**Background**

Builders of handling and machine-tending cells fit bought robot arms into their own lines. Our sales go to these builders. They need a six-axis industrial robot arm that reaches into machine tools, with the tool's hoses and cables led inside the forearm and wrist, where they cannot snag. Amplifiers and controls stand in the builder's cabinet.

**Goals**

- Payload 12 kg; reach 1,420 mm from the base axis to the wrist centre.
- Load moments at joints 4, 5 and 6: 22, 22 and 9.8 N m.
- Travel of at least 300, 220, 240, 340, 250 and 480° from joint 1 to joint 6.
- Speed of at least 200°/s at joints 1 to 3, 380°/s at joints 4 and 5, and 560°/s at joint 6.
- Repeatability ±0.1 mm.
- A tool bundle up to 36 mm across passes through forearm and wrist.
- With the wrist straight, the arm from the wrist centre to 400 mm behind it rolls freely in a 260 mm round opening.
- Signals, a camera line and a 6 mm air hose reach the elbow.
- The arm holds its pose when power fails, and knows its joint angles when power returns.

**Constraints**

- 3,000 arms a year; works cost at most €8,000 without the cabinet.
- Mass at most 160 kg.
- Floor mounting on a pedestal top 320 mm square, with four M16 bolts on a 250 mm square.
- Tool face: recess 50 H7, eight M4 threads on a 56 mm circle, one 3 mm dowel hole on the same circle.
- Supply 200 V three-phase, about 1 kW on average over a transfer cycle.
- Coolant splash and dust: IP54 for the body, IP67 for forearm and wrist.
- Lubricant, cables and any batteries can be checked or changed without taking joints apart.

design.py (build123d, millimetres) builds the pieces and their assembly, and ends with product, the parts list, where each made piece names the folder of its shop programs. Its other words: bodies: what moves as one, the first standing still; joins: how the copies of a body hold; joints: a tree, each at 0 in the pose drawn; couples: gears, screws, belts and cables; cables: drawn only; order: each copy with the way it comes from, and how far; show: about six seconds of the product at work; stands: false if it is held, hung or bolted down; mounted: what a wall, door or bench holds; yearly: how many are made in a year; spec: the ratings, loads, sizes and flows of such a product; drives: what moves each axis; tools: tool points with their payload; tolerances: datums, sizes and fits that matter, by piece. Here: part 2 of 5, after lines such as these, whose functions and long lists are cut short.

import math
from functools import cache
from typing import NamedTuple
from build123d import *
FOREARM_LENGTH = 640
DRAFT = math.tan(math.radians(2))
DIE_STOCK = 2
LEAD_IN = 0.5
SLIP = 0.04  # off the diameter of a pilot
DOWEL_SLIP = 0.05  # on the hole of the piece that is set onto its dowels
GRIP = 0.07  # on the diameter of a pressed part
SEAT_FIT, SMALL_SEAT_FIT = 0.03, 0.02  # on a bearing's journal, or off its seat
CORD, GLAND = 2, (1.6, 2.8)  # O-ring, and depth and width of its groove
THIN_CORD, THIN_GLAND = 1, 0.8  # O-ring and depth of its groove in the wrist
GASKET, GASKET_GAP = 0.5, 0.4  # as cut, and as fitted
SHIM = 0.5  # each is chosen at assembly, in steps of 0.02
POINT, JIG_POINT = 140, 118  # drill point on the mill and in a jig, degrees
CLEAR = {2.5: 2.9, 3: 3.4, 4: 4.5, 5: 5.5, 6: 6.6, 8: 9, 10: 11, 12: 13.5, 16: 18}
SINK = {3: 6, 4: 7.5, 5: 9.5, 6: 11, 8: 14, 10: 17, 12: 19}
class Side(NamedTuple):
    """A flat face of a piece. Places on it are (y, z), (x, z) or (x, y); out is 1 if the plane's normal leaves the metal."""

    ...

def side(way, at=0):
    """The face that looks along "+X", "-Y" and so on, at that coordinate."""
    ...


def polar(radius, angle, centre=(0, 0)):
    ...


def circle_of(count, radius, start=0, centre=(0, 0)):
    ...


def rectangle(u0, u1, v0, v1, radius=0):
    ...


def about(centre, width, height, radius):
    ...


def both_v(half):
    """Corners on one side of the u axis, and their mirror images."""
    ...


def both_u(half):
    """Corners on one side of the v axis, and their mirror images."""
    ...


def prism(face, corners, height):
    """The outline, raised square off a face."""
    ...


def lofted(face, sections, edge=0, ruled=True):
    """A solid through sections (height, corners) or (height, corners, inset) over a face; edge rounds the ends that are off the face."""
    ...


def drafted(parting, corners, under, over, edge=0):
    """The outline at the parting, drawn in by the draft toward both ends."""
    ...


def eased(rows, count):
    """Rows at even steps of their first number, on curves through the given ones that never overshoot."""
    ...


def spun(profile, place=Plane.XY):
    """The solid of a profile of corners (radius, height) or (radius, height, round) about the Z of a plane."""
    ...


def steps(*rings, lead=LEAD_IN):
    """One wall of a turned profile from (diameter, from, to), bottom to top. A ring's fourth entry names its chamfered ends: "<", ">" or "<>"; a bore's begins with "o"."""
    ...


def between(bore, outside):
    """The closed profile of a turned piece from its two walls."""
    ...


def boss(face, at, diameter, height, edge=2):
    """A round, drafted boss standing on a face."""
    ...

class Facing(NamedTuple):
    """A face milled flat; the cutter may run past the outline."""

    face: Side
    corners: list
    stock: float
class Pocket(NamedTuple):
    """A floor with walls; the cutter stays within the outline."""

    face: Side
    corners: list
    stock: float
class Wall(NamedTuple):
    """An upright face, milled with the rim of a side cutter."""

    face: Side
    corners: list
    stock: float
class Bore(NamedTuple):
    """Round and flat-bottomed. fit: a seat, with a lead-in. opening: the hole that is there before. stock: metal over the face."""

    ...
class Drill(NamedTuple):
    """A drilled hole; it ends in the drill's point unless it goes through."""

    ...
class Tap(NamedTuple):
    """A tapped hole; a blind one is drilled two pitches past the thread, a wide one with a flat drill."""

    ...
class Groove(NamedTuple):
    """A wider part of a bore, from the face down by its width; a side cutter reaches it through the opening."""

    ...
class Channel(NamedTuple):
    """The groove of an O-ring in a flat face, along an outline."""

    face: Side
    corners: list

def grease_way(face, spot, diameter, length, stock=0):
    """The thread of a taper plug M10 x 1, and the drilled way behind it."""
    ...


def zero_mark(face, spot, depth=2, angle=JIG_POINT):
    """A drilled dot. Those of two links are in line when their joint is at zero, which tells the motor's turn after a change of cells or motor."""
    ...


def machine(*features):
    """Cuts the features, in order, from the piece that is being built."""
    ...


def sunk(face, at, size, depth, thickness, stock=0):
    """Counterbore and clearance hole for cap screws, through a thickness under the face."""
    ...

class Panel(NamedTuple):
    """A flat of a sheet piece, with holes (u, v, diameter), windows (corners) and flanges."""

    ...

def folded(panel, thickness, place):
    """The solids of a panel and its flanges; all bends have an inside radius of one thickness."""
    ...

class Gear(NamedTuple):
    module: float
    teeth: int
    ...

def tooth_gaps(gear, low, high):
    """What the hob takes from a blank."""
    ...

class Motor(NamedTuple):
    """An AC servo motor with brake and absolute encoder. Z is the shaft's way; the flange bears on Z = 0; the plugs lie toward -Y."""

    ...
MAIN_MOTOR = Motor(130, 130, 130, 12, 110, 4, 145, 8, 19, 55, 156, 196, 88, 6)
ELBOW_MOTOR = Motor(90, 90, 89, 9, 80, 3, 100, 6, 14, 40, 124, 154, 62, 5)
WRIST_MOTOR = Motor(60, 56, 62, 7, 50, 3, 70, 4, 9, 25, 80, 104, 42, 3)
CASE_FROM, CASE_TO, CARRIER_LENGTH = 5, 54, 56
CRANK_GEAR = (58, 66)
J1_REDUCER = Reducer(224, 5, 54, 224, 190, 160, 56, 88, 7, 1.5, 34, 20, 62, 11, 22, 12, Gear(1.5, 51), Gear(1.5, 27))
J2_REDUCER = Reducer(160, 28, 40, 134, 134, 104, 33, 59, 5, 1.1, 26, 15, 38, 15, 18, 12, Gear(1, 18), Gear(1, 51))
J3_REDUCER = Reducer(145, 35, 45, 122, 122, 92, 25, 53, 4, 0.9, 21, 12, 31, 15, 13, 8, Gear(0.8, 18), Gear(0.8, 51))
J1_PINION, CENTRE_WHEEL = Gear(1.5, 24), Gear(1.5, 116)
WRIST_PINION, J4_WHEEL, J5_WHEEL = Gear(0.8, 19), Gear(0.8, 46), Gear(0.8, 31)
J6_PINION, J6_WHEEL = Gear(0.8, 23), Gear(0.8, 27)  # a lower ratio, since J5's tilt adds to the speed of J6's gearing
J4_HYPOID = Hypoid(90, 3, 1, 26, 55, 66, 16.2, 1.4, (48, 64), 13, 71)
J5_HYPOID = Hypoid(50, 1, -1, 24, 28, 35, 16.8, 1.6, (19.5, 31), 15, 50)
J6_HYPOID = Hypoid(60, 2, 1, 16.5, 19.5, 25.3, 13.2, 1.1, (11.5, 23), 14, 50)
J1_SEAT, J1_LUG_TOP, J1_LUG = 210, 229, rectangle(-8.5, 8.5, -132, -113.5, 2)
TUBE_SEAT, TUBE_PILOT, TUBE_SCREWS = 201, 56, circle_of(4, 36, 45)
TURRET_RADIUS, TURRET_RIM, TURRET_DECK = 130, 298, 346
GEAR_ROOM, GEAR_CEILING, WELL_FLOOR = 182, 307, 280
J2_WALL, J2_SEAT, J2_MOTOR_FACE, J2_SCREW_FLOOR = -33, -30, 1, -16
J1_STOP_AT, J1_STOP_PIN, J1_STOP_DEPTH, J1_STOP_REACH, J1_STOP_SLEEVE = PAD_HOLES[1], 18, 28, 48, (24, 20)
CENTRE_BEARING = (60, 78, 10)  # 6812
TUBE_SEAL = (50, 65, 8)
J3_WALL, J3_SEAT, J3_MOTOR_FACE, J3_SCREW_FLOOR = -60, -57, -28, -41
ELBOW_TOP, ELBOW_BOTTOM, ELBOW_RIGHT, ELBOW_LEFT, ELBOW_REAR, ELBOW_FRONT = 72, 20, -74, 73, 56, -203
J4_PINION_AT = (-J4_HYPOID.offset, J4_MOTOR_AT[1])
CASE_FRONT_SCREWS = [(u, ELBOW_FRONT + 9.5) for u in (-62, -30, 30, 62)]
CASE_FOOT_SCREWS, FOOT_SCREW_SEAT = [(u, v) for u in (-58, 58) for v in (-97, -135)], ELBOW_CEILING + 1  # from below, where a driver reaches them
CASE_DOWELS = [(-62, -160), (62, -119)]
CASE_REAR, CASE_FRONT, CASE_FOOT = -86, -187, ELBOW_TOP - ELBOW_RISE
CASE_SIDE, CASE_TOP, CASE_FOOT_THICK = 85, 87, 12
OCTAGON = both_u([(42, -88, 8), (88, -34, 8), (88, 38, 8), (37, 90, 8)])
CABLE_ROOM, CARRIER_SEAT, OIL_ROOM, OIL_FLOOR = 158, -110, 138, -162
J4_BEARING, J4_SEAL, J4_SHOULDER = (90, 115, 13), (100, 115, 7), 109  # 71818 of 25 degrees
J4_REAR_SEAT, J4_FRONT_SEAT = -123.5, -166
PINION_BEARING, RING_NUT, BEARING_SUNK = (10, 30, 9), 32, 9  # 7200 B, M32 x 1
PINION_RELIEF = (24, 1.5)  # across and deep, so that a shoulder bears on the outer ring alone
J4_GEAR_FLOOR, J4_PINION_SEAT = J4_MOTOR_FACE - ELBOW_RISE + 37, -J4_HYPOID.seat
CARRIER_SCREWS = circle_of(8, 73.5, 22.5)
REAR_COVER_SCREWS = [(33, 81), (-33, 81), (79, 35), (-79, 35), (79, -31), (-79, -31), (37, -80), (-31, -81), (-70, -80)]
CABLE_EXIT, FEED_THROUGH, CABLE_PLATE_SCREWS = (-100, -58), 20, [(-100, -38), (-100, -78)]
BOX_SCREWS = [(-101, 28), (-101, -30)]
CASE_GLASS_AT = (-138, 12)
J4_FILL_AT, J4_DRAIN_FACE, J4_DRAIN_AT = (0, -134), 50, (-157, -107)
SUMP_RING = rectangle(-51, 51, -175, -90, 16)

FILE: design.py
def gear_case_outside():
    """The casting's outside, with its machining stock; it parts at its rear face."""
    parting = side("-Y", CASE_REAR + DIE_STOCK)
    length, foot = CASE_REAR - CASE_FRONT + 2 * DIE_STOCK, CASE_FOOT - DIE_STOCK - 3
    with BuildPart() as part:
        add(lofted(parting, [(0, OCTAGON), (74, OCTAGON, 2.6), (length - DIE_STOCK, both_u([(26, -66, 16), (64, -28, 16), (64, 27, 16), (27, 66, 16)]))]))
        add(lofted(
            parting,
            [(0, rectangle(-54, 54, foot + 1, -60, 4)), (78, rectangle(-51, 51, foot + 3.6, -60, 4)), (length - 3, rectangle(-33, 33, foot + 4.4, -50, 4))],
        ))  # neck
        add(drafted(parting, rectangle(-73, 73, foot, CASE_FOOT + CASE_FOOT_THICK + 5, 5), 0, CASE_REAR + DIE_STOCK - ELBOW_FRONT))
        add(drafted(parting, rectangle(-CASE_SIDE - 3, -20, -88.5, -24, 7), 0, 33, 2))  # cable outlet
        add(drafted(parting, rectangle(-34, 34, 70, CASE_TOP + 5.5, 4), 0, 72, 1.5))  # top pad
        add(spun([(0, -4), (54.5, -4), (59.5, 1), (0, 1)], side("-Y", CASE_FRONT).at()), mode=Mode.SUBTRACT)  # the seal's lead-in
    return part.part


def gear_case_room():
    """The hollow, drawn to the rear."""
    length = CASE_REAR - CASE_FRONT + 2 * DIE_STOCK
    with BuildPart() as part:
        add(spun(
            [
                (0, 1), (CABLE_ROOM / 2 - 1.5, 1), (CABLE_ROOM / 2 - 2.5, -23.5), (OIL_ROOM / 2 - 1.5, -24.5), (OIL_ROOM / 2 - 3.5, -76), (53, -76.5),
                (52, 6 - length), (0, 6 - length),
            ],
            side("+Y", CASE_REAR + DIE_STOCK).at(),
        ))
        add(lofted(side("+Y", CASE_REAR), [(-23, rectangle(-77, -40, -72, -42, 6)), (DIE_STOCK + 1, rectangle(-78, -39, -73, -41, 7))]))
    return part.part


def gear_case_sump():
    """The room of the first gear stage, drawn downward."""
    foot = side("+Z", CASE_FOOT - DIE_STOCK - 4)
    with BuildPart() as part:
        add(drafted(foot.up(-45), rectangle(-46, 46, -170, -94, 14), 0, 91, 4))
        add(drafted(side("-Z", -80), about((J4_PINION_AT[0] - 20, J4_PINION_AT[1]), 82, 42, 20), 0, -80 - J4_GEAR_FLOOR + DIE_STOCK, 2), mode=Mode.SUBTRACT)
        add(boss(side("+Z", J4_GEAR_FLOOR - 4), J4_PINION_AT, 23, J4_PINION_SEAT - J4_GEAR_FLOOR + 1))
    return part.part


def pinion_seat(face, spots, depth):
    """The thread of the ring nut, and under it the seat of a hypoid pinion's two bearings."""
    return Tap(face, spots, RING_NUT, BEARING_SUNK - 2, fine=1), Bore(face.up(-BEARING_SUNK), spots, PINION_BEARING[1], depth - BEARING_SUNK, True, stock=0.5)


CASE_BEHIND = [
    Facing(side("+Y", CASE_REAR), rectangle(-92, 92, CASE_FOOT - 8, 96), DIE_STOCK + 1),
    Bore(side("+Y", CASE_REAR), [(0, 0)], CABLE_ROOM, CASE_REAR - CARRIER_SEAT, opening=130),
    Bore(side("+Y", CARRIER_SEAT), [(0, 0)], OIL_ROOM, CARRIER_SEAT - OIL_FLOOR, True, 104),
    Bore(side("+Y", OIL_FLOOR), [(0, 0)], J4_SHOULDER, OIL_FLOOR - CASE_FRONT, opening=102),
    Groove(side("+Y", J4_FRONT_SEAT), [(0, 0)], J4_BEARING[1] - SEAT_FIT, J4_FRONT_SEAT - CASE_FRONT, J4_SHOULDER),
    Tap(side("+Y", CARRIER_SEAT), CARRIER_SCREWS, 4, 10),
    Tap(side("+Y", CASE_REAR), REAR_COVER_SCREWS, 4, 9),
]
CASE_UNDER = [
    Facing(side("-Z", CASE_FOOT), rectangle(-76, 76, ELBOW_FRONT - 3, -82), 7),
    Pocket(side("-Z", J4_GEAR_FLOOR), [(-47, -160, 18), (12, -148, 10), (12, -122, 10), (-47, -110, 18)], J4_GEAR_FLOOR - CASE_FOOT + 1),
    *pinion_seat(side("-Z", J4_GEAR_FLOOR), [J4_PINION_AT], J4_PINION_SEAT - J4_GEAR_FLOOR),
    Drill(side("-Z", J4_PINION_SEAT), [J4_PINION_AT], 20, 14),
    Channel(side("-Z", CASE_FOOT), SUMP_RING),
    Wall(side("-Y", CASE_FRONT - 1), rectangle(-90, 90, CASE_FOOT + CASE_FOOT_THICK, CASE_FOOT + 2 * CASE_FOOT_THICK), 16),  # the seat of the front screws
    Tap(side("-Z", CASE_FOOT), CASE_FOOT_SCREWS, 6, CASE_FOOT_THICK + 5, True),
    Drill(side("-Z", CASE_FOOT), CASE_FRONT_SCREWS, CLEAR[6], CASE_FOOT_THICK + 2),
    Drill(side("-Z", CASE_FOOT), CASE_DOWELS, 6 + DOWEL_SLIP, 8, False, True),
]
CASE_ON_LEFT = [
    Pocket(side("+X", CASE_SIDE), rectangle(-168, -76, -48, 48, 8), 5),
    Tap(side("+X", CASE_SIDE), BOX_SCREWS, 6, 15, True),
    Tap(side("+X", CASE_SIDE), [CASE_GLASS_AT], 16, 19, True, 1),
    Pocket(side("+X", 54), rectangle(ELBOW_FRONT - 7, -76, CASE_FOOT + CASE_FOOT_THICK, CASE_FOOT + 28, 5), 21),
    Bore(side("+X", J4_DRAIN_FACE + 2), [J4_DRAIN_AT], 14, 2, stock=2),
    Tap(side("+X", J4_DRAIN_FACE), [J4_DRAIN_AT], 10, 12, True, 1),
]
CASE_ON_RIGHT = [
    Pocket(side("-X", -CASE_SIDE), rectangle(-126, -76, -96, -18, 8), 5),
    Bore(side("-X", -CASE_SIDE), [CABLE_EXIT], FEED_THROUGH + 1, 10),
    Tap(side("-X", -CASE_SIDE), CABLE_PLATE_SCREWS, 4, 7),
    Pocket(side("-X", -54), rectangle(ELBOW_FRONT - 7, -76, CASE_FOOT + CASE_FOOT_THICK, CASE_FOOT + 28, 5), 21),
]
CASE_ABOVE = [
    Facing(side("+Z", CASE_TOP + 1), rectangle(-42, 42, -160, -82), 6),
    Tap(side("+Z", CASE_TOP + 1), [(u, v) for u in (-18, 18) for v in (-122, -146)], 8, 11),
    *grease_way(side("+Z", CASE_TOP + 1), J4_FILL_AT, 6, CASE_TOP + 2 - OIL_ROOM / 2),
    zero_mark(side("+Z", CASE_TOP + 1), (0, -151), 1.5, POINT),
]
CASE_FRONT_HOLE = Tap(side("-Y", -180), [(0, 75)], 5, 9)


def make_j4_gear_case():
    with BuildPart() as part:
        add(gear_case_outside())
        add([gear_case_room(), gear_case_sump()], mode=Mode.SUBTRACT)
        machine(*CASE_BEHIND, *CASE_UNDER, *CASE_ON_LEFT, *CASE_ON_RIGHT, *CASE_ABOVE, CASE_FRONT_HOLE)
    return part.part


# ================================================================ forearm, in the wrist's frame
FOREARM_ROOT, SPINDLE_END, FOREARM_END, TUNNEL_END = 452, 449, 158, 215
FOREARM_HALF, FOREARM_OUTER, FOREARM_INNER = 58, -107, -25
SPLIT_SLANT, SPLIT_AT = 6, -76  # the cover's seat, from the forearm's front end
SPLIT = Side(Plane((SPLIT_AT, FOREARM_END, 0), Vector(0, 1, 0).rotate(Axis.Z, -SPLIT_SLANT), Vector(1, 0, 0).rotate(Axis.Z, -SPLIT_SLANT)), -1)
BAY_FLOOR, BRACKET_FLOOR, BAY_END = -30, -31, 426
FOREARM_COVER_SCREWS = [(u, v) for u in (44, 110, 172, 234) for v in (-53.5, 53.5)]
BEAM_ROW = 53.3
BEAM_SCREWS = [(u, v) for u in (-32, -50, -68) for v in (-BEAM_ROW, BEAM_ROW)]
BEAM_DOWEL, BEAM_DOWELS = 2.5, [(-59, v) for v in (-53.5, 53.5)]  # in the middle of the walls, 1.5 d from both faces; the screws carry the load
SPINDLE_SCREWS = circle_of(8, 39.5, 22.5)
J6_BRACKET_Y, J6_BRACKET_SCREWS, J6_BRACKET_DOWELS = (288, 300), [(294, 18.5), (294, 40)], [(294, 29), (294, -32)]
PIPE, PIPE_SEAT = 52, 428
LEAD_HOLE = (-35.5, 0)
SIDE_PAD, SIDE_PAD_FACE, SIDE_PAD_HOLES = rectangle(366, 416, -11, 11, 10.5), 47, [(378, 0), (404, 0)]
GUARD_ROW = 52.6  # in the middle of the bay's walls
GUARD_SCREWS = [(u, v) for u in (178, 200) for v in (-GUARD_ROW, GUARD_ROW)]


def split_x(y):
    return SPLIT_AT + (y - FOREARM_END) * math.tan(math.radians(SPLIT_SLANT))


def past_end(x, y, way, pull):
    """What lies past an end face at y, drafted from the parting at x along the pull."""
    return prism(side("+Z", -80), [(x + pull * run, y + way * off) for run, off in ((-10, 10 * DRAFT), (150, -150 * DRAFT), (150, 20), (-10, 20))], 160)


def forearm_outside():
    """The casting's outside, with its machining stock; it parts at the cover's seat."""
    along, front, rear = side("+Y"), FOREARM_END - DIE_STOCK, FOREARM_ROOT - 7
    tunnel = lambda y: both_v([(split_x(y) - DIE_STOCK, FOREARM_HALF), (14, FOREARM_HALF - 3, 14), (44, 24, 14)])
    collar = both_v([(-50, 57), (20, 54.5, 26), (53, 22, 26)])
    with BuildPart() as part:
        add(lofted(along, [(front - 4, tunnel(front - 4)), (rear, tunnel(rear))]))
        add(lofted(side("+X", FOREARM_INNER), [(0, rectangle(100, TUNNEL_END, -70, 70)), (75, rectangle(100, TUNNEL_END + 3, -70, 70))]), mode=Mode.SUBTRACT)
        add(lofted(side("+X", -90), [(0, rectangle(100, front - 2, -70, 70)), (70, rectangle(100, front + 0.5, -70, 70))]), mode=Mode.SUBTRACT)
        add(lofted(along, [(rear - 22, both_v([(-50, 55), (13, 53, 14), (43, 23, 14)])), (rear - 8, collar), (FOREARM_ROOT + 7, collar)]))
        add(past_end(-47, FOREARM_ROOT + 5.4, 1, 1), mode=Mode.SUBTRACT)
        add(prism(SPLIT.up(DIE_STOCK), rectangle(200, 320, -70, 70), 20), mode=Mode.SUBTRACT)
        add(drafted(side("-X", -44), rectangle(rear + 0.5, FOREARM_ROOT + 5, -56, 56, 3), 0, 6))
        add(drafted(side("+X", SIDE_PAD_FACE - 5), SIDE_PAD, 0, 5, 1))
    return part.part


def forearm_bay():
    """The room of the J5 and J6 motors, open to the cover and to the front."""
    section = lambda y: both_v([(BAY_FLOOR, 48.7, 2), (split_x(y) - 6, 50.2)])
    with BuildPart() as part:
        add(lofted(side("+Y"), [(y, section(y)) for y in (FOREARM_END - 12, BAY_END + 1)]))
        add(prism(side("+Z", -60), [(BAY_FLOOR + 1, BAY_END - 0.5), (BAY_FLOOR + 1, BAY_END + 4), (-60, BAY_END + 4), (-60, BAY_END + 0.8)], 120), mode=Mode.SUBTRACT)
        add(drafted(side("-X", BAY_FLOOR + 1), rectangle(J6_BRACKET_Y[0] - 1, J6_BRACKET_Y[1] + 1, -44, 46, 3), 0, 2 + DIE_STOCK), mode=Mode.SUBTRACT)
    return part.part


def forearm_room():
    """The conduit's tunnel."""
    section = both_v([(FOREARM_INNER + 1, 47, 6), (11, 47, 9), (37, 21, 9)])
    with BuildPart() as part:
        add(lofted(side("+Y", TUNNEL_END - 10), [(0, section), (PIPE_SEAT - TUNNEL_END + 6, section)], 5))
        add(spun(rectangle(0, PIPE / 2 - 3, PIPE_SEAT - 10, FOREARM_ROOT + 10), side("+Y").at()))
    return part.part


FOREARM_BEHIND = [
    Facing(side("+Y", FOREARM_ROOT), rectangle(-56, 56, -60, 60), DIE_STOCK + 6),
    Bore(side("+Y", FOREARM_ROOT), [(0, 0)], J4_BEARING[0] + SLIP, FOREARM_ROOT - SPINDLE_END, True, 44),
    Bore(side("+Y", SPINDLE_END), [(0, 0)], 66, 10, opening=44),
    Bore(side("+Y", SPINDLE_END - 10), [(0, 0)], PIPE, SPINDLE_END - 10 - PIPE_SEAT, True, 44),
    Bore(side("+Y", SPINDLE_END), [LEAD_HOLE], 16, SPINDLE_END - BAY_END + 6),
    Tap(side("+Y", SPINDLE_END), SPINDLE_SCREWS, 6, 16),
]
FOREARM_AHEAD = [
    Facing(side("-Y", FOREARM_END), rectangle(-84, -20, -60, 60), DIE_STOCK + 4),
    Tap(side("-Y", FOREARM_END), BEAM_SCREWS, 4, 12),
    Drill(side("-Y", FOREARM_END), BEAM_DOWELS, BEAM_DOWEL + DOWEL_SLIP, 8, False, True),
]
FOREARM_BAY = [
    Pocket(side("-X", BRACKET_FLOOR), rectangle(J6_BRACKET_Y[0] - 6, J6_BRACKET_Y[1] + 6, -48.5, 48.5, 6), DIE_STOCK + 1),
    Tap(side("-X", BRACKET_FLOOR), J6_BRACKET_SCREWS, 5, 8, True),
    Drill(side("-X", BRACKET_FLOOR), J6_BRACKET_DOWELS, 4, 4.7, False, True),
]
FOREARM_SPLIT = [
    Pocket(SPLIT, rectangle(-18, 286.5, -70, 70, 11), DIE_STOCK + 1),
    Tap(SPLIT, FOREARM_COVER_SCREWS, 4, 9),
]
FOREARM_PAD = [Tap(side("+X", SIDE_PAD_FACE), SIDE_PAD_HOLES, 5, 6), zero_mark(side("+Z", 55.8), (0, FOREARM_ROOT - 6))]
GUARD_HOLES = Tap(side("+X", FOREARM_INNER), GUARD_SCREWS, 3, 8)


def make_forearm():
    with BuildPart() as part:
        add(forearm_outside())
        add([forearm_bay(), forearm_room()], mode=Mode.SUBTRACT)
        machine(*FOREARM_BEHIND, *FOREARM_AHEAD, *FOREARM_BAY, *FOREARM_SPLIT, *FOREARM_PAD, GUARD_HOLES)
    return part.part


# y, outer face, half height at the seat, half height of the outer face
COVER_ROWS = [(FOREARM_END + 0.1, -107, 58, 37), (260, -107, 58, 36), (370, -106, 58, 34), (405, -100, 58, 30), (428, -82, 57.5, 27), (442, -58, 55, 26)]
COVER_WALL, COVER_GRIP = 3.5, 4
COVER_SEAT = Side(SPLIT.plane, 1)


def cover_section(y, outer, half, crown, wall=0, past=0):
    seat, shoulder = split_x(y) + DIE_STOCK + past, outer + min(half - crown - 2, 0.6 * (split_x(y) - outer))
    radius = max(min(12, 0.5 * (split_x(y) - outer)) - wall, 1)
    return both_v([(seat, half - wall), (shoulder + 0.4 * wall, half - 0.05 * (seat - shoulder) - wall, radius), (outer + wall, crown - 0.4 * wall, radius)])


def forearm_cover_outside():
    """The casting's outside, with stock on its seat."""
    with BuildPart() as part:
        add(lofted(side("+Y"), [(y, cover_section(y, *row)) for y, *row in eased(COVER_ROWS, 24)], ruled=False))
        add([past_end(split_x(y) + DIE_STOCK, y - 0.2 * way, way, -1) for y, way in ((COVER_ROWS[0][0], -1), (COVER_ROWS[-1][0], 1))], mode=Mode.SUBTRACT)
        for x, y, z in (SPLIT.at(*spot, COVER_GRIP + 0.7).origin for spot in FOREARM_COVER_SCREWS):
            add(drafted(side("+X", x - 40), rectangle(y - 5, y + 6.5, math.copysign(48.2, z), math.copysign(70, z), 4.5), 0, 40), mode=Mode.SUBTRACT)
    return part.part


def forearm_cover_room():
    """The hollow, less the screws' bosses."""
    rows = [(FOREARM_END - 2, -107, 58, 37), *COVER_ROWS[1:3], (403.5, -99.5, 58, 30), (425.5, -82, 56.3, 26), (438, -59.5, 53, 23)]
    with BuildPart() as part:
        add(lofted(side("+Y"), [(y, cover_section(y, *row, COVER_WALL, 2)) for y, *row in eased(rows, 24)], ruled=False))
        add(past_end(split_x(rows[-1][0]) + 4, rows[-1][0] - 0.2, 1, -1), mode=Mode.SUBTRACT)
        for x, y, z in (SPLIT.at(*spot).origin for spot in FOREARM_COVER_SCREWS):
            add(drafted(side("+X", x - 42), rectangle(y - 8, y + 10, math.copysign(45.2, z), math.copysign(70, z), 6), 0, 50), mode=Mode.SUBTRACT)
    return part.part


FOREARM_COVER_INSIDE = [Facing(COVER_SEAT.up(-GASKET_GAP), rectangle(-8, 292, -62, 62), DIE_STOCK + 1.5)]
FOREARM_COVER_OUTSIDE = [
    *(Pocket(SPLIT.up(COVER_GRIP), rectangle(u - 4.5, u + 4.5, math.copysign(49, v), math.copysign(66, v), 4.2), 34) for u, v in FOREARM_COVER_SCREWS),
    Drill(SPLIT.up(COVER_GRIP), FOREARM_COVER_SCREWS, CLEAR[4], COVER_GRIP),
]


def make_forearm_cover():
    with BuildPart() as part:
        add(forearm_cover_outside())
        add(forearm_cover_room(), mode=Mode.SUBTRACT)
        machine(*FOREARM_COVER_INSIDE, *FOREARM_COVER_OUTSIDE)
    return part.part


# ================================================================ wrist beam
BEAM_PARTING, BEAM_FACE, BEAM_FLANGE = -68, -53.5, 12
HEAD_RADIUS, HEAD_FLAT = 51, 48
LID_SLANT, LID_AT, LID_THICK = 17, -92, 6
LID = Side(Plane((LID_AT, 0, 0), Vector(0, 1, 0).rotate(Axis.Z, LID_SLANT), Vector(1, 0, 0).rotate(Axis.Z, LID_SLANT)), -1)
LID_SEAT = LID.up(-LID_THICK - GASKET_GAP)
LID_SCREWS = [(u, v * way) for u, v in ((39, 26), (22, 39), (-16, 42), (-40, 19)) for way in (-1, 1)]
WRIST_BEARING, WRIST_SEAL = (60, 76, 8), (64, 72, 4)  # crossed roller RA6008
RING_ROOM, BEARING_PROUD = 72, 2.5
WRIST_SEAT = WRIST_BEARING[2] - BEARING_PROUD + SHIM  # a shim under the outer ring sets the gear's depth of mesh, and one over it the clamp
J5_MOTOR_AT, J6_MOTOR_AT, J5_PINION_AT, J6_PINION_AT = (-62, 18), (-62, -18), (-81.1, J5_HYPOID.offset), (-82, -J6_HYPOID.offset)
MOTOR_PLATE = 12
PINION_WAY = 17.5  # from each pinion's bearings to the ring gears; it passes the J5 pinion's head and keeps a wall to the cover's screws
WRIST_GEAR_FLOOR, WRIST_PINION_SEAT = FOREARM_END + MOTOR_PLATE - 37, J5_HYPOID.seat
PLATE_SCREWS, PLATE_DOWELS = [(-76, -42), (-41, -40), (-43, 18), (-56, 36)], [(-44, -20), (-45, 33)]
PLATE_RING = [(-37.5, -33, 10), (-37.5, 43.3, 10), (-100.7, 43.3, 19), (-100.7, -38, 19)]
GEAR_POCKET = [(-51, -30, 10), (-51, 24, 10), (-73, 40.3, 14), (-98.3, 40.3, 16), (-98.3, -34.5, 16)]
J5_SEAL_SCREWS = circle_of(8, 43.5, 0)


def flatted(radius, across, high, corner=4):
    """A circle with four flats, as a twelve-sided outline with rounded corners."""
    a, b = math.degrees(math.acos(across / radius)), 90 - math.degrees(math.acos(high / radius))
    quarter = [(*polar(radius, a), corner), (*polar(radius / math.cos(math.radians((b - a) / 4)) ** 4, (a + b) / 2), 0.8 * radius), (*polar(radius, b), corner)]
    return both_v([*quarter, *((-c[0], *c[1:]) for c in reversed(quarter))])


HEAD_OUTLINE = flatted(HEAD_RADIUS, HEAD_FLAT, HEAD_FLAT)


def beam_outside():
    """The casting, with its machining stock."""
    parting, root = side("+X", BEAM_PARTING), FOREARM_END + DIE_STOCK + 1.5
    front, rear = (tuple(LID.at(u, 0, DIE_STOCK - LID_THICK).origin)[:2] for u in (-70, 43))
    section = lambda half, inner, fall, crown, corner: both_v([
        (inner, half - fall, corner), (BEAM_PARTING + 3.5, half - 0.07, 8), (BEAM_PARTING, half), (-89, half - 1.2, 10), (FOREARM_OUTER, crown, 10),
    ])
    with BuildPart() as part:
        add(lofted(
            side("+Y"),
            [
                (10, section(46.5, -55, 9, 26, 5)),
                (60, section(45.5, -55, 9, 27, 5)),
                (100, section(47, -55, 8, 29, 5)),
                (128, section(53, -42, 4, 33, 5)),
                (FOREARM_END - BEAM_FLANGE - 2, section(58, FOREARM_INNER, 1.4, 37, 2)),
                (root, section(58.3, FOREARM_INNER + 0.5, 1.4, 37.5, 2)),
            ],
        ))
        add(drafted(parting, HEAD_OUTLINE, 38, BEAM_FACE - BEAM_PARTING + DIE_STOCK))
        add(prism(side("+Z", -60), [front, rear, (rear[0] - 30, rear[1] + 1), (rear[0] - 30, front[1])], 120), mode=Mode.SUBTRACT)
        add([past_end(BEAM_PARTING, root - 0.2, 1, pull) & prism(parting, rectangle(0, 200, -70, 70), 60 * pull) for pull in (-1, 1)], mode=Mode.SUBTRACT)
        add(spun([(0, -50), (35, -50), (33.2, 0), (34, 22), (0, 22)], parting.at()), mode=Mode.SUBTRACT)
    return part.part


def beam_room():
    """The gear room and the two shaft bores as cast, drawn to the rear."""
    with BuildPart() as part:
        add(lofted(side("+Y", FOREARM_END), [(WRIST_GEAR_FLOOR + DIE_STOCK - FOREARM_END, GEAR_POCKET, 3), (45, GEAR_POCKET, 0.8)]))
        add([
            spun([(0, 0), (11, 0, 2), (13, FOREARM_END - WRIST_PINION_SEAT - 4), (0, FOREARM_END - WRIST_PINION_SEAT - 4)], side("+Y", WRIST_PINION_SEAT + 4).at(*spot))
            for spot in (J5_PINION_AT, J6_PINION_AT)
        ])
    return part.part

BEAM_INSIDE = [
    Pocket(side("+X", BEAM_FACE), rectangle(-66, 62, -62, 62, 10), DIE_STOCK + 2),
    Bore(side("+X", BEAM_FACE), [(0, 0)], WRIST_BEARING[1], WRIST_SEAT, True, 65),
    Bore(side("+X", BEAM_FACE - WRIST_SEAT), [(0, 0)], RING_ROOM, 40, opening=65),
    Tap(side("+X", BEAM_FACE), J5_SEAL_SCREWS, 3, 7),
]
BEAM_LID = [
    Pocket(LID_SEAT, both_v([(-62, 62, 8), (8, 62, 8), (HEAD_FLAT + 0.8, 27, 12)]), LID_THICK + 14),
    Tap(LID_SEAT, LID_SCREWS, 3, 5.5),
]
BEAM_BEHIND = [
    Facing(side("+Y", FOREARM_END), rectangle(-110, -22, -60, 60), DIE_STOCK + 4),
    Pocket(side("+Y", WRIST_GEAR_FLOOR), GEAR_POCKET, FOREARM_END - WRIST_GEAR_FLOOR + 1),
    *pinion_seat(side("+Y", WRIST_GEAR_FLOOR), [J5_PINION_AT, J6_PINION_AT], WRIST_GEAR_FLOOR - WRIST_PINION_SEAT),
    Bore(side("+Y", WRIST_PINION_SEAT), [J5_PINION_AT, J6_PINION_AT], *PINION_RELIEF),
    Drill(side("+Y", WRIST_PINION_SEAT), [J5_PINION_AT], PINION_WAY, WRIST_PINION_SEAT - J5_HYPOID.thread[0] + 1.5, False),
    Drill(side("+Y", WRIST_PINION_SEAT), [J6_PINION_AT], PINION_WAY, WRIST_PINION_SEAT - 23),
    Channel(side("+Y", FOREARM_END), PLATE_RING),
    Drill(side("+Y", FOREARM_END), BEAM_SCREWS, CLEAR[4], BEAM_FLANGE + 1),
    Drill(side("+Y", FOREARM_END), BEAM_DOWELS, BEAM_DOWEL, 7, False, True),
    Drill(side("+Y", FOREARM_END), PLATE_DOWELS, 4, 7, False, True),
    Tap(side("+Y", FOREARM_END), PLATE_SCREWS, 4, 8),
]
BEAM_ABOVE, BEAM_UNDER = (
    [Pocket(side(way, level), rectangle(x - 6.5, x + 6.5, 100, FOREARM_END - BEAM_FLANGE, 3.3), 11) for x in sorted({x for x, _ in BEAM_SCREWS})]
    for way, level in (("+Z", 48.8), ("-Z", -48.8))
)
BEAM_MARK = zero_mark(side("+Z", HEAD_FLAT), (BEAM_FACE - 14, 0))


def make_wrist_beam():
    with BuildPart() as part:
        add(beam_outside())
        machine(*BEAM_INSIDE, *BEAM_LID, *BEAM_BEHIND, *BEAM_ABOVE, *BEAM_UNDER, BEAM_MARK)
    return part.part


# ================================================================ wrist housing
HOUSING_OUTER, HOUSING_INNER, HOUSING_FRONT, HOUSING_REAR = -44, -22, -45, -19
HUB_FLANGE, HUB_SEAT, HUB_GLAND = 84, -38, 68.6
HUB_SCREWS = [polar(37.5, a) for a in (-100, -67, -33, 0, 33, 67, 100)]
FRONT_PLATE, J6_PILOT, J6_FLOOR = 10, 71, -24.5
LINER_SEAL = (45, 52, 4)
FRONT_SCREWS = [(u, v * way) for u, v in ((-39, 37.5), (-35.5, 45.5), (-27, 45.5), (30, 28)) for way in (-1, 1)]


def wrist_housing_outside():
    """The casting's outside, with its machining stock; it parts at its front face."""
    parting = side("+Y", HOUSING_FRONT - DIE_STOCK)
    with BuildPart() as part:
        add(prism(side("+X", -55), both_v([(HOUSING_FRONT - DIE_STOCK, 51), (49, 47.6, 46)]), 40))
        add(drafted(parting, rectangle(HOUSING_OUTER - DIE_STOCK - 3, HOUSING_INNER + 1, -70, 70), 0, 100), mode=Mode.INTERSECT)
        add(drafted(parting, both_v([(-30, 48), (47, 47, 46)]), 0, HOUSING_REAR - HOUSING_FRONT + DIE_STOCK))
    return part.part


def wrist_housing_room():
    return spun([(0, -1), (33, -1), (32, 20), (19.5, 20.5), (19, 32), (0, 32)], side("+Y", HOUSING_FRONT - DIE_STOCK).at())


def wrist_housing_recess():
    """The room of the bevel pinion, drawn to the side."""
    return boss(side("+X", -51), (4, 0), 54, 21.5).fuse(prism(side("-X", -50), rectangle(-26, 34, -30, 30), 50))


HOUSING_AHEAD = [
    Facing(side("-Y", HOUSING_FRONT), rectangle(-52, 50, -54, 54), DIE_STOCK + 1),
    Bore(side("-Y", HOUSING_FRONT), [(0, 0)], J6_PILOT, J6_FLOOR - HOUSING_FRONT, True, 36),
    Bore(side("-Y", J6_FLOOR), [(0, 0)], LINER_SEAL[1], LINER_SEAL[2], True, 36),
    Bore(side("-Y", J6_FLOOR + LINER_SEAL[2]), [(0, 0)], LINER_SEAL[0] + 1, 2.5, opening=36),
    Tap(side("-Y", HOUSING_FRONT), FRONT_SCREWS, 4, 8),
]
HOUSING_OUTSIDE = [
    Facing(side("-X", HOUSING_OUTER), rectangle(-48, 52, -54, 54), DIE_STOCK + 4),
    Bore(side("-X", HOUSING_OUTER), [(0, 0)], HUB_FLANGE, HUB_SEAT - HOUSING_OUTER, True),
    Bore(side("-X", HUB_SEAT), [(0, 0)], 66, 10),
    Bore(side("-X", HUB_SEAT), [(0, 0)], HUB_GLAND, THIN_GLAND, opening=66),
    Drill(side("-X", HUB_SEAT), HUB_SCREWS, CLEAR[4], HOUSING_INNER - 5.5 - HUB_SEAT),
]
HOUSING_INSIDE = [Bore(side("+X", HOUSING_INNER), HUB_SCREWS, SINK[4], 5.5, stock=2)]
HOUSING_MARK = zero_mark(side("+Z", 49.6), (-33, 0))


def make_wrist_housing():
    with BuildPart() as part:
        add(wrist_housing_outside())
        add(wrist_housing_room(), mode=Mode.SUBTRACT)
        machine(*HOUSING_AHEAD, *HOUSING_OUTSIDE, *HOUSING_INSIDE, HOUSING_MARK)
    return part.part


# ================================================================ milled plates
LID_PLUGS, LID_GLASS_AT = [(-16, 30), (29, -2), (-31, -2), (-15, -31)], (3, 29)
LID_OUTSIDE = [
    *sunk(LID, LID_SCREWS, 3, 3, LID_THICK),
    Tap(LID, LID_PLUGS, 8, LID_THICK, True, 1),
    Bore(LID, [LID_GLASS_AT], 21, 2),
    Tap(LID.up(-2), [LID_GLASS_AT], 16, LID_THICK - 2, True, 1),
]


def make_wrist_cover():
    with BuildPart() as part:
        add(prism(LID.up(-LID_THICK), HEAD_OUTLINE, LID_THICK))
        machine(*LID_OUTSIDE)
    return part.part


J6_FACE = HOUSING_FRONT - FRONT_PLATE
J6_SCREWS = [polar(47.5, quarter + a) for quarter in (0, 90, 180, 270) for a in (35, 55)]
FRONT_PLATE_OUTLINE = both_v([(HOUSING_OUTER, 50.5, 3), (22, 50.5, 12), (45, 33, 12)])
FRONT_PLATE_AHEAD = [
    Bore(side("-Y", J6_FACE), [(0, 0)], J6_PILOT, FRONT_PLATE, True),
    *sunk(side("-Y", J6_FACE), FRONT_SCREWS, 4, 4.5, FRONT_PLATE),
    Tap(side("-Y", J6_FACE), J6_SCREWS, 3, FRONT_PLATE, True),
]


def make_wrist_front_plate():
    with BuildPart() as part:
        add(prism(side("-Y", HOUSING_FRONT), FRONT_PLATE_OUTLINE, FRONT_PLATE))
        machine(*FRONT_PLATE_AHEAD)
    return part.part


MOTOR_PLATE_BACK, SHAFT_BEARING, SHAFT_SEAL = FOREARM_END + MOTOR_PLATE, (10, 19, 5), (9, 19, 4)  # 61800
MOTOR_PLATE_OUTLINE = both_v([(-31.5, 47.5, 3), (-89, 47.5, 4), (-103, 34, 6)])
MOTOR_PLATE_BEHIND = [
    Bore(side("+Y", MOTOR_PLATE_BACK), [J5_MOTOR_AT], WRIST_MOTOR.pilot, WRIST_MOTOR.pilot_length + 0.5, True),
    Bore(side("+Y", MOTOR_PLATE_BACK - WRIST_MOTOR.pilot_length - 0.5), [J5_MOTOR_AT], 20, MOTOR_PLATE - WRIST_MOTOR.pilot_length - 0.5),
    Drill(side("+Y", MOTOR_PLATE_BACK), [J6_MOTOR_AT], 12, MOTOR_PLATE),
    *sunk(side("+Y", MOTOR_PLATE_BACK), PLATE_SCREWS, 4, 8, MOTOR_PLATE),
    Tap(side("+Y", MOTOR_PLATE_BACK), WRIST_MOTOR.holes(J5_MOTOR_AT), WRIST_MOTOR.screw, 8.2),
]
MOTOR_PLATE_AHEAD = [
    Bore(side("-Y", FOREARM_END), [J6_MOTOR_AT], SHAFT_BEARING[1], SHAFT_BEARING[2] + SHAFT_SEAL[2] + 0.5, True, 12),
    Drill(side("-Y", FOREARM_END), PLATE_DOWELS, 4 + DOWEL_SLIP, 6, False, True),
]


def make_motor_plate():
    with BuildPart() as part:
        add(prism(side("+Y", FOREARM_END), MOTOR_PLATE_OUTLINE, MOTOR_PLATE))
        machine(*MOTOR_PLATE_BEHIND, *MOTOR_PLATE_AHEAD)
    return part.part


J6_BRACKET_FOOT, J6_BRACKET_THICK = 10, J6_BRACKET_Y[1] - J6_BRACKET_Y[0]
J6_BRACKET_OUTLINE = [
    (BRACKET_FLOOR, -47.5, 2),
    (BRACKET_FLOOR, 45.5, 2),
    (BRACKET_FLOOR - J6_BRACKET_FOOT, 45.5, 2),
    (BRACKET_FLOOR - J6_BRACKET_FOOT, 11.5, 2), (-91.5, 11.5, 5),
    (-91.5, -47.5, 5),
]
J6_BRACKET_BEHIND = [
    Bore(side("+Y", J6_BRACKET_Y[1]), [J6_MOTOR_AT], WRIST_MOTOR.pilot, J6_BRACKET_THICK, True),
    Tap(side("+Y", J6_BRACKET_Y[1]), WRIST_MOTOR.holes(J6_MOTOR_AT), WRIST_MOTOR.screw, J6_BRACKET_THICK, True),
]
J6_BRACKET_UNDER = [
    Drill(side("+X", BRACKET_FLOOR), J6_BRACKET_SCREWS, CLEAR[5], J6_BRACKET_FOOT),
    Drill(side("+X", BRACKET_FLOOR), J6_BRACKET_DOWELS, 4 + DOWEL_SLIP, 5, False, True),
]


def make_j6_motor_bracket():
    with BuildPart() as part:
        add(prism(side("+Y", J6_BRACKET_Y[0]), J6_BRACKET_OUTLINE, J6_BRACKET_THICK))
        machine(*J6_BRACKET_BEHIND, *J6_BRACKET_UNDER)
    return part.part


REAR_COVER, PIPE_SEAL, REAR_COVER_SEAT = 6, (PIPE, 72, 5), CASE_REAR + GASKET_GAP
REAR_COVER_FACE = side("+Y", REAR_COVER_SEAT + REAR_COVER)
REAR_COVER_OUTLINE = [(43, -87, 6), (86, -33, 6), (86, 38, 6), (37, 88, 6), (-37, 88, 6), (-86, 38, 6), (-86, -87, 6)]
REAR_COVER_BEHIND = [
    Bore(REAR_COVER_FACE, [(0, 0)], 100, 0.5),
    Bore(REAR_COVER_FACE.up(-0.5), [(0, 0)], 88, 0.5),
    Bore(REAR_COVER_FACE.up(-1), [(0, 0)], PIPE_SEAL[1], REAR_COVER - 1, True),
    Drill(REAR_COVER_FACE, REAR_COVER_SCREWS, CLEAR[4], REAR_COVER),
]


def make_rear_cover():
    with BuildPart() as part:
        add(prism(side("+Y", REAR_COVER_SEAT), REAR_COVER_OUTLINE, REAR_COVER))
        machine(*REAR_COVER_BEHIND)
    return part.part


# ================================================================ gaskets
WRIST_GASKET = Panel(HEAD_OUTLINE, [(*spot, CLEAR[3]) for spot in LID_SCREWS] + [(0, 0, RING_ROOM + 7)])
FOREARM_GASKET = Panel(
    both_v([(271, 48.4, 2), (0.2, 48.4), (0.2, 58.5), (255, 58.5, 60), (285, 55.5, 1)]),
    [(*spot, 4) for spot in FOREARM_COVER_SCREWS],
)
REAR_GASKET = Panel(REAR_COVER_OUTLINE, [(*spot, CLEAR[4]) for spot in REAR_COVER_SCREWS] + [(0, 0, CABLE_ROOM + 1)])
CABLE_PLATE_OUTLINE, CABLE_PLATE_SEAT = rectangle(-116, -86, -84, -32, 4), side("-X", -CASE_SIDE)
CABLE_GASKET = Panel(CABLE_PLATE_OUTLINE, [(*spot, CLEAR[4]) for spot in CABLE_PLATE_SCREWS] + [(*CABLE_EXIT, FEED_THROUGH + 1)])


def gasket(face, panel):
    with BuildPart() as part:
        add(folded(panel, GASKET, face.up(GASKET * (face.out < 0)).plane.location))
    return part.part


def make_wrist_gasket():
    return gasket(LID_SEAT, WRIST_GASKET)


def make_forearm_gasket():
    return gasket(SPLIT, FOREARM_GASKET)


def make_rear_gasket():
    return gasket(side("+Y", CASE_REAR), REAR_GASKET)


def make_cable_gasket():
    return gasket(CABLE_PLATE_SEAT, CABLE_GASKET)


# ================================================================ turned pieces, each about its own Z
def ring_groove(diameter, at):
    """The ring of a wall that holds an O-ring."""
    return diameter - 2 * GLAND[0], at - GLAND[1] / 2, at + GLAND[1] / 2


def turned(profile, *features):
    with BuildPart() as part:
        add(spun(profile))
        machine(*features)
    return part.part


TUBE_LENGTH, TUBE_FLANGE = TURRET_DECK + 2 - TUBE_SEAT, 4
CABLE_TUBE = between(
    steps((44, -10, TUBE_LENGTH, "o<>"), lead=1),
    steps(
        (TUBE_PILOT - SLIP, -10, -5 - GLAND[1] / 2, "<"),
        ring_groove(TUBE_PILOT, -5),
        (TUBE_PILOT - SLIP, -5 + GLAND[1] / 2, 0), (82, 0, TUBE_FLANGE),
        (TUBE_SEAL[0], TUBE_FLANGE, TUBE_LENGTH, ">"),
    ),
)
CABLE_TUBE_HOLES = [Drill(side("-Z"), TUBE_SCREWS, CLEAR[4], TUBE_FLANGE)]


def make_cable_tube():
    return turned(CABLE_TUBE, *CABLE_TUBE_HOLES)


CENTRE_GEAR_FOOT = J1_SEAT + CARRIER_LENGTH - CENTRE_BEARING[2]
SUN_TEETH, WHEEL_TEETH, CENTRE_GEAR_TOP = (11, 21), (36, 48), GEAR_CEILING - CENTRE_GEAR_FOOT
# The lower journal slides into the reducer's own bearing. The upper bearing is pressed onto the gear, and its outer ring slides into the turret.
CENTRE_JOURNAL, WHEEL_SEAT = CENTRE_BEARING[0] + SMALL_SEAT_FIT / 2, 65
CENTRE_GEAR = between(
    steps((53, 0, CENTRE_GEAR_TOP + CENTRE_BEARING[2], "o<>")),
    steps(
        (CENTRE_BEARING[0], 0, CENTRE_BEARING[2], "<"),
        (65, CENTRE_BEARING[2], SUN_TEETH[0]),
        (J1_REDUCER.sun.outside, *SUN_TEETH),
        (71, SUN_TEETH[1], WHEEL_TEETH[0]),
        (WHEEL_SEAT + GRIP, WHEEL_TEETH[0], CENTRE_GEAR_TOP, ">"),
        (CENTRE_JOURNAL, CENTRE_GEAR_TOP, CENTRE_GEAR_TOP + CENTRE_BEARING[2], ">"),
    ),
)
# The wheel is pressed on after hobbing, so that the hob has room to run out past the sun's teeth. The fit holds 340 N m, against 85 at the motor's peak.
CENTRE_WHEEL_BLANK = between(steps((WHEEL_SEAT, *WHEEL_TEETH, "o<>")), steps((CENTRE_WHEEL.outside, *WHEEL_TEETH)))


def hobbed(profile, teeth, *features, keyway=None):
    """A turned blank with teeth (gear, from, to), and a keyway (width, reach, from, to) toward +X."""
    with BuildPart() as part:
        add(spun(profile))
        for row in teeth:
            add(tooth_gaps(*row), mode=Mode.SUBTRACT)
        machine(*features)
        if keyway:
            width, reach, low, high = keyway
            add(prism(side("+Z", low), rectangle(0, reach, -width / 2, width / 2), high - low), mode=Mode.SUBTRACT)
    return part.part


def make_centre_gear():
    return hobbed(CENTRE_GEAR, [(J1_REDUCER.sun, *SUN_TEETH)])


def make_centre_wheel():
    return hobbed(CENTRE_WHEEL_BLANK, [(CENTRE_WHEEL, *WHEEL_TEETH)])


# Pinions on motor shafts: Z = 0 is the motor's flange. Keyways are DIN 6885.
SHAFT_COLLAR, PINION_FIT = 14, 0.02
J1_PINION_TEETH = (42, MAIN_MOTOR.shaft_length + 0.5)
J1_PINION_BLANK = between(
    steps((MAIN_MOTOR.shaft, SHAFT_COLLAR, J1_PINION_TEETH[1], "o<>")),
    steps((31, SHAFT_COLLAR, J1_PINION_TEETH[0], "<"), (J1_PINION.outside, *J1_PINION_TEETH)),
)
J1_PINION_KEYWAY = (MAIN_MOTOR.key, 12.3, SHAFT_COLLAR, J1_PINION_TEETH[1])


def make_j1_pinion():
    return hobbed(J1_PINION_BLANK, [(J1_PINION, *J1_PINION_TEETH)], keyway=J1_PINION_KEYWAY)


class InputGear(NamedTuple):
    """A sleeve on the motor's shaft with the reducer's sun gear at its far end."""

    motor: Motor
    gear: Gear
    sleeve: float
    start: float
    reducer_at: float
    screw: int
    reach: float

    @property
    def teeth(self):
        return self.gear, self.reducer_at + CRANK_GEAR[0] - 1, self.reducer_at + CRANK_GEAR[1] + 1

    @property
    def profile(self):
        end, (_, low, high) = self.motor.shaft_length, self.teeth
        return between(
            steps((self.motor.shaft, self.start, end, "o<"), (CLEAR[self.screw], end, high)),
            steps((self.sleeve, self.start, end + 4, "<>"), (self.gear.root - 0.2, end + 4, low), (self.gear.outside, low, high)),
        )

    @property
    def relief(self):
        return Drill(side("+X", self.sleeve / 2), [(0, self.motor.shaft_length - 6)], self.motor.key + 2, self.sleeve / 2 - 2)

    @property
    def keyway(self):
        return self.motor.key, self.reach, self.start, self.motor.shaft_length - 6


J2_INPUT = InputGear(MAIN_MOTOR, J2_REDUCER.sun, 30, SHAFT_COLLAR + 1, J2_MOTOR_FACE - J2_SEAT, 6, 12.3)
J3_INPUT = InputGear(ELBOW_MOTOR, J3_REDUCER.sun, 23, 9, J3_MOTOR_FACE - J3_SEAT, 5, 9.3)


def make_j2_input_gear():
    return hobbed(J2_INPUT.profile, [J2_INPUT.teeth], J2_INPUT.relief, keyway=J2_INPUT.keyway)


def make_j3_input_gear():
    return hobbed(J3_INPUT.profile, [J3_INPUT.teeth], J3_INPUT.relief, keyway=J3_INPUT.keyway)


PINION_TEETH, PINION_SLEEVE, PINION_KEY, PINION_SCREW_SEAT = (25, 36), (16, 5, 18.5), (5.5, 15.5), 32.5
PINION_NECK = WRIST_PINION.root - 0.2
MOTOR_PINION = between(
    steps(
        (WRIST_MOTOR.shaft, PINION_SLEEVE[1], WRIST_MOTOR.shaft_length, "o<"),
        (CLEAR[3], WRIST_MOTOR.shaft_length, PINION_SCREW_SEAT),
        (SINK[3], PINION_SCREW_SEAT, PINION_TEETH[1]),
    ),
    steps((*PINION_SLEEVE, "<"), (PINION_NECK, PINION_SLEEVE[2], PINION_TEETH[0]), (WRIST_PINION.outside, *PINION_TEETH)),
)
MOTOR_PINION_RELIEF = Drill(side("+X", PINION_SLEEVE[0] / 2), [(0, PINION_KEY[1])], WRIST_MOTOR.key + 1, PINION_SLEEVE[0] / 2 - 2)
MOTOR_PINION_KEYWAY = (WRIST_MOTOR.key, 5.9, PINION_SLEEVE[1], PINION_KEY[1])


def make_motor_pinion():
    return hobbed(MOTOR_PINION, [(WRIST_PINION, *PINION_TEETH)], MOTOR_PINION_RELIEF, keyway=MOTOR_PINION_KEYWAY)


# The bearing goes over the thinner shank onto its journal, and floats in the motor plate; the coupling holds the shaft endwise.
DRIVE_JOURNAL, COUPLING_AT = SHAFT_BEARING[0] + SMALL_SEAT_FIT / 2, 16
DRIVE_SHAFT_END = MOTOR_PLATE_BACK - (J6_BRACKET_Y[1] - WRIST_MOTOR.shaft_length - 4)
DRIVE_SHAFT = between(
    [(0, DRIVE_SHAFT_END), (0, PINION_TEETH[1])],
    steps(
        (SHAFT_SEAL[0], DRIVE_SHAFT_END, MOTOR_PLATE - SHAFT_BEARING[2] - LEAD_IN, "<"),
        (DRIVE_JOURNAL, MOTOR_PLATE - SHAFT_BEARING[2], MOTOR_PLATE),
        (PINION_NECK, MOTOR_PLATE, PINION_TEETH[0]),
        (J6_PINION.outside, *PINION_TEETH),
    ),
)


def make_j6_drive_shaft():
    return hobbed(DRIVE_SHAFT, [(J6_PINION, *PINION_TEETH)])


# Wheels, spacers and ring nut of the hypoid pinions: Z = 0 is the outer face of the bearing behind the wheel.
# The two bearings stand back to back. The ring nut clamps their outer rings, the wheel's nut their inner rings, and a shim on the inner spacer sets the preload.
WHEEL_HUB, WHEEL_LENGTH, WHEEL_KEY, NUT_THREAD = BEARING_SUNK + 1, BEARING_SUNK + 11, 16, 9
WHEEL_KEYWAY = (3, 6.4, 0, WHEEL_LENGTH)
WRIST_SPAN, J4_SPAN = WRIST_GEAR_FLOOR - BEARING_SUNK - WRIST_PINION_SEAT, J4_PINION_SEAT - J4_GEAR_FLOOR - BEARING_SUNK
RING_NUT_THREAD = (3.5, BEARING_SUNK)  # it goes in with thread lock
RING_NUT_BLANK = between(
    steps((PINION_RELIEF[0], 0, PINION_RELIEF[1]), (18, PINION_RELIEF[1], BEARING_SUNK)),
    steps((PINION_BEARING[1] - 0.2, 0, RING_NUT_THREAD[0], "<"), (RING_NUT, *RING_NUT_THREAD, "<>")),
)
RING_NUT_HOLES = [Drill(side("+Z", BEARING_SUNK), circle_of(2, 12), 3, 4, False)]


def wheel_blank(gear):
    return between(steps((PINION_BEARING[0], 0, WHEEL_LENGTH, "o<>"), lead=0.3), steps((16, 0, WHEEL_HUB), (gear.outside, WHEEL_HUB, WHEEL_LENGTH)))


def make_j5_wheel():
    return hobbed(wheel_blank(J5_WHEEL), [(J5_WHEEL, WHEEL_HUB, WHEEL_LENGTH)], keyway=WHEEL_KEYWAY)


def make_j6_wheel():
    return hobbed(wheel_blank(J6_WHEEL), [(J6_WHEEL, WHEEL_HUB, WHEEL_LENGTH)], keyway=WHEEL_KEYWAY)


def make_j4_wheel():
    return hobbed(wheel_blank(J4_WHEEL), [(J4_WHEEL, WHEEL_HUB, WHEEL_LENGTH)], keyway=WHEEL_KEYWAY)


def make_ring_nut():
    return turned(RING_NUT_BLANK, *RING_NUT_HOLES)


def sleeve(bore, outside, length):
    return between(steps((bore, 0, length)), steps((outside, 0, length, "<>"), lead=0.3))


WRIST_SPACER, J4_SPACER = (sleeve(10.2, 16, span - 2 * PINION_BEARING[2] - SHIM) for span in (WRIST_SPAN, J4_SPAN))
WRIST_OUTER_SPACER, J4_OUTER_SPACER = (sleeve(25, PINION_BEARING[1] - 0.1, span - 2 * PINION_BEARING[2]) for span in (WRIST_SPAN, J4_SPAN))


def make_wrist_spacer():
    return turned(WRIST_SPACER)


def make_j4_spacer():
    return turned(J4_SPACER)


def make_wrist_outer_spacer():
    return turned(WRIST_OUTER_SPACER)


def make_j4_outer_spacer():
    return turned(J4_OUTER_SPACER)


J1_STOP = between([(0, -J1_STOP_DEPTH), (0, J1_STOP_REACH)], steps((J1_STOP_PIN + SLIP, -J1_STOP_DEPTH, J1_STOP_REACH, "<>"), lead=1))


def make_j1_stop():
    return turned(J1_STOP)


# J4: Z points forward. The inner rings slide on the spindle, between the cap behind and the collar in front, on which the seals run.
# The shim at the collar sets the ring gear's depth of mesh, and that at the cap the preload.
CAP_BODY, CAP_SKIRT, CARRIER_FLANGE, SPINDLE_SHOULDER, J4_RING_THICK = 8, 4, 8, 98, 10
SPINDLE_REAR = J4_REAR_SEAT + J4_BEARING[2] + SHIM + CAP_SKIRT
SPINDLE_LENGTH = SPINDLE_REAR + FOREARM_LENGTH - SPINDLE_END
J4_RING_SEAT = SPINDLE_REAR - J4_PINION_AT[1] + J4_HYPOID.lift + J4_RING_THICK
SPINDLE_FLANGE, SPINDLE_GLAND = (J4_RING_SEAT, J4_RING_SEAT + 5), J4_BEARING[0] + SLIP
J4_RING_SCREWS = circle_of(8, 59)
SPINDLE = between(
    steps((66, 0, SPINDLE_LENGTH, "o<>")),
    steps(
        (J4_BEARING[0] - 2.8, 0, THIN_GLAND),
        (J4_BEARING[0], THIN_GLAND, J4_RING_SEAT - 6, "<"),
        (SPINDLE_SHOULDER - SLIP, J4_RING_SEAT - 6, J4_RING_SEAT, "<"),
        (130, *SPINDLE_FLANGE),
        (J4_BEARING[0], SPINDLE_FLANGE[1], SPINDLE_LENGTH, ">"),
        lead=0.3,
    ),
)
SPINDLE_AHEAD = [
    Drill(side("+Z", SPINDLE_LENGTH), SPINDLE_SCREWS, CLEAR[6], SPINDLE_LENGTH / 2),
    Drill(side("+Z", SPINDLE_FLANGE[1]), J4_RING_SCREWS, CLEAR[4], SPINDLE_FLANGE[1] - SPINDLE_FLANGE[0]),
]
SPINDLE_BEHIND = [Drill(side("-Z"), SPINDLE_SCREWS, CLEAR[6], SPINDLE_LENGTH / 2)]
J4_CAP = between(
    [*steps((65, -CAP_BODY, 0, "o<"), lead=1.5), *steps((J4_BEARING[0] + SLIP, 0, CAP_SKIRT, "o>"), lead=0.3)],
    steps((J4_SEAL[0], -CAP_BODY, CAP_SKIRT, "<>")),
)
J4_CAP_HOLES = sunk(side("-Z", -CAP_BODY), SPINDLE_SCREWS, 6, 6, CAP_BODY)
COLLAR_LENGTH, COLLAR_GLAND = J4_FRONT_SEAT - J4_BEARING[2] - SHIM + FOREARM_LENGTH - FOREARM_ROOT, 2.75  # the O-ring lies in a chamfer
J4_COLLAR = between(
    [*steps((J4_BEARING[0] + SLIP, 0, 1, "o<"), lead=0.3)[:-1], *steps((J4_BEARING[0] + SLIP, 1, COLLAR_LENGTH, "o>"), lead=COLLAR_GLAND)[1:]],
    steps((J4_SEAL[0], 0, COLLAR_LENGTH, "<")),
)


def make_j4_spindle():
    return turned(SPINDLE, *SPINDLE_AHEAD, *SPINDLE_BEHIND)


def make_j4_cap():
    return turned(J4_CAP, *J4_CAP_HOLES)


def make_j4_collar():
    return turned(J4_COLLAR)


CARRIER_SHOULDER, CARRIER_RING_AT = CARRIER_SEAT + CARRIER_FLANGE - J4_REAR_SEAT, CARRIER_FLANGE + 6
CARRIER_END = CARRIER_SHOULDER + 2.5
BEARING_CARRIER = between(
    steps((J4_BEARING[1] - SEAT_FIT, 0, CARRIER_SHOULDER, "o<"), (J4_SHOULDER, CARRIER_SHOULDER, CARRIER_END)),
    steps(
        (CABLE_ROOM - 1, 0, CARRIER_FLANGE, "<"),
        (OIL_ROOM - SLIP, CARRIER_FLANGE, CARRIER_RING_AT - GLAND[1] / 2),
        ring_groove(OIL_ROOM, CARRIER_RING_AT),
        (OIL_ROOM - SLIP, CARRIER_RING_AT + GLAND[1] / 2, CARRIER_END, ">"),
    ),
)
BEARING_CARRIER_HOLES = sunk(side("-Z"), CARRIER_SCREWS, 4, 4, CARRIER_FLANGE)


def make_j4_bearing_carrier():
    return turned(BEARING_CARRIER, *BEARING_CARRIER_HOLES)


PIPE_REAR = REAR_COVER_SEAT + REAR_COVER + 0.6
PIPE_LENGTH = PIPE_REAR + FOREARM_LENGTH - PIPE_SEAT
J4_PIPE = between(steps((46, 0, PIPE_LENGTH, "o<>"), lead=1.5), steps((PIPE + GRIP, 0, PIPE_LENGTH, "<>")))


def make_j4_pipe():
    return turned(J4_PIPE)


# J5: Z points outward, from the hub's seat in the wrist housing.
BEVEL_BEARING, BEVEL_SHOULDER = (15, 35, 11), 30  # 7202 B, a pair back to back, and the bore beside their outer rings
BEVEL_SEAT = BEVEL_BEARING[1] - SMALL_SEAT_FIT
HUB_JOURNAL, HUB_LENGTH = HUB_SEAT - BEAM_FACE - BEARING_PROUD, 24
J5_RING_SCREWS = circle_of(8, 21.5)

J5_HUB = between(
    steps(
        (BEVEL_SEAT, 0, BEVEL_BEARING[2], "o<"),
        (BEVEL_SHOULDER, BEVEL_BEARING[2], HUB_LENGTH - BEVEL_BEARING[2]),
        (BEVEL_SEAT, HUB_LENGTH - BEVEL_BEARING[2], HUB_LENGTH, "o>"),
    ),
    steps(
        (HUB_FLANGE - SLIP, 0, HUB_SEAT - HOUSING_OUTER, "<"),
        (WRIST_SEAL[0], HUB_SEAT - HOUSING_OUTER, HUB_JOURNAL, ">"),
        (WRIST_BEARING[0], HUB_JOURNAL, HUB_LENGTH, ">"),
    ),
)
J5_HUB_HOLES = [Tap(side("+Z", HUB_LENGTH), J5_RING_SCREWS, 4, 9), Tap(side("+Z", HUB_SEAT - HOUSING_OUTER), HUB_SCREWS, 4, HUB_SEAT - HOUSING_OUTER, True)]
# It lies between the inner rings, with the shim that sets their preload; the two shims outside them set the depth of the two meshes.
BEVEL_SPACER = sleeve(15.2, 18.5, HUB_LENGTH - 2 * BEVEL_BEARING[2] - SHIM)


def make_bevel_spacer():
    return turned(BEVEL_SPACER)


def make_j5_hub():
    return turned(J5_HUB, *J5_HUB_HOLES)
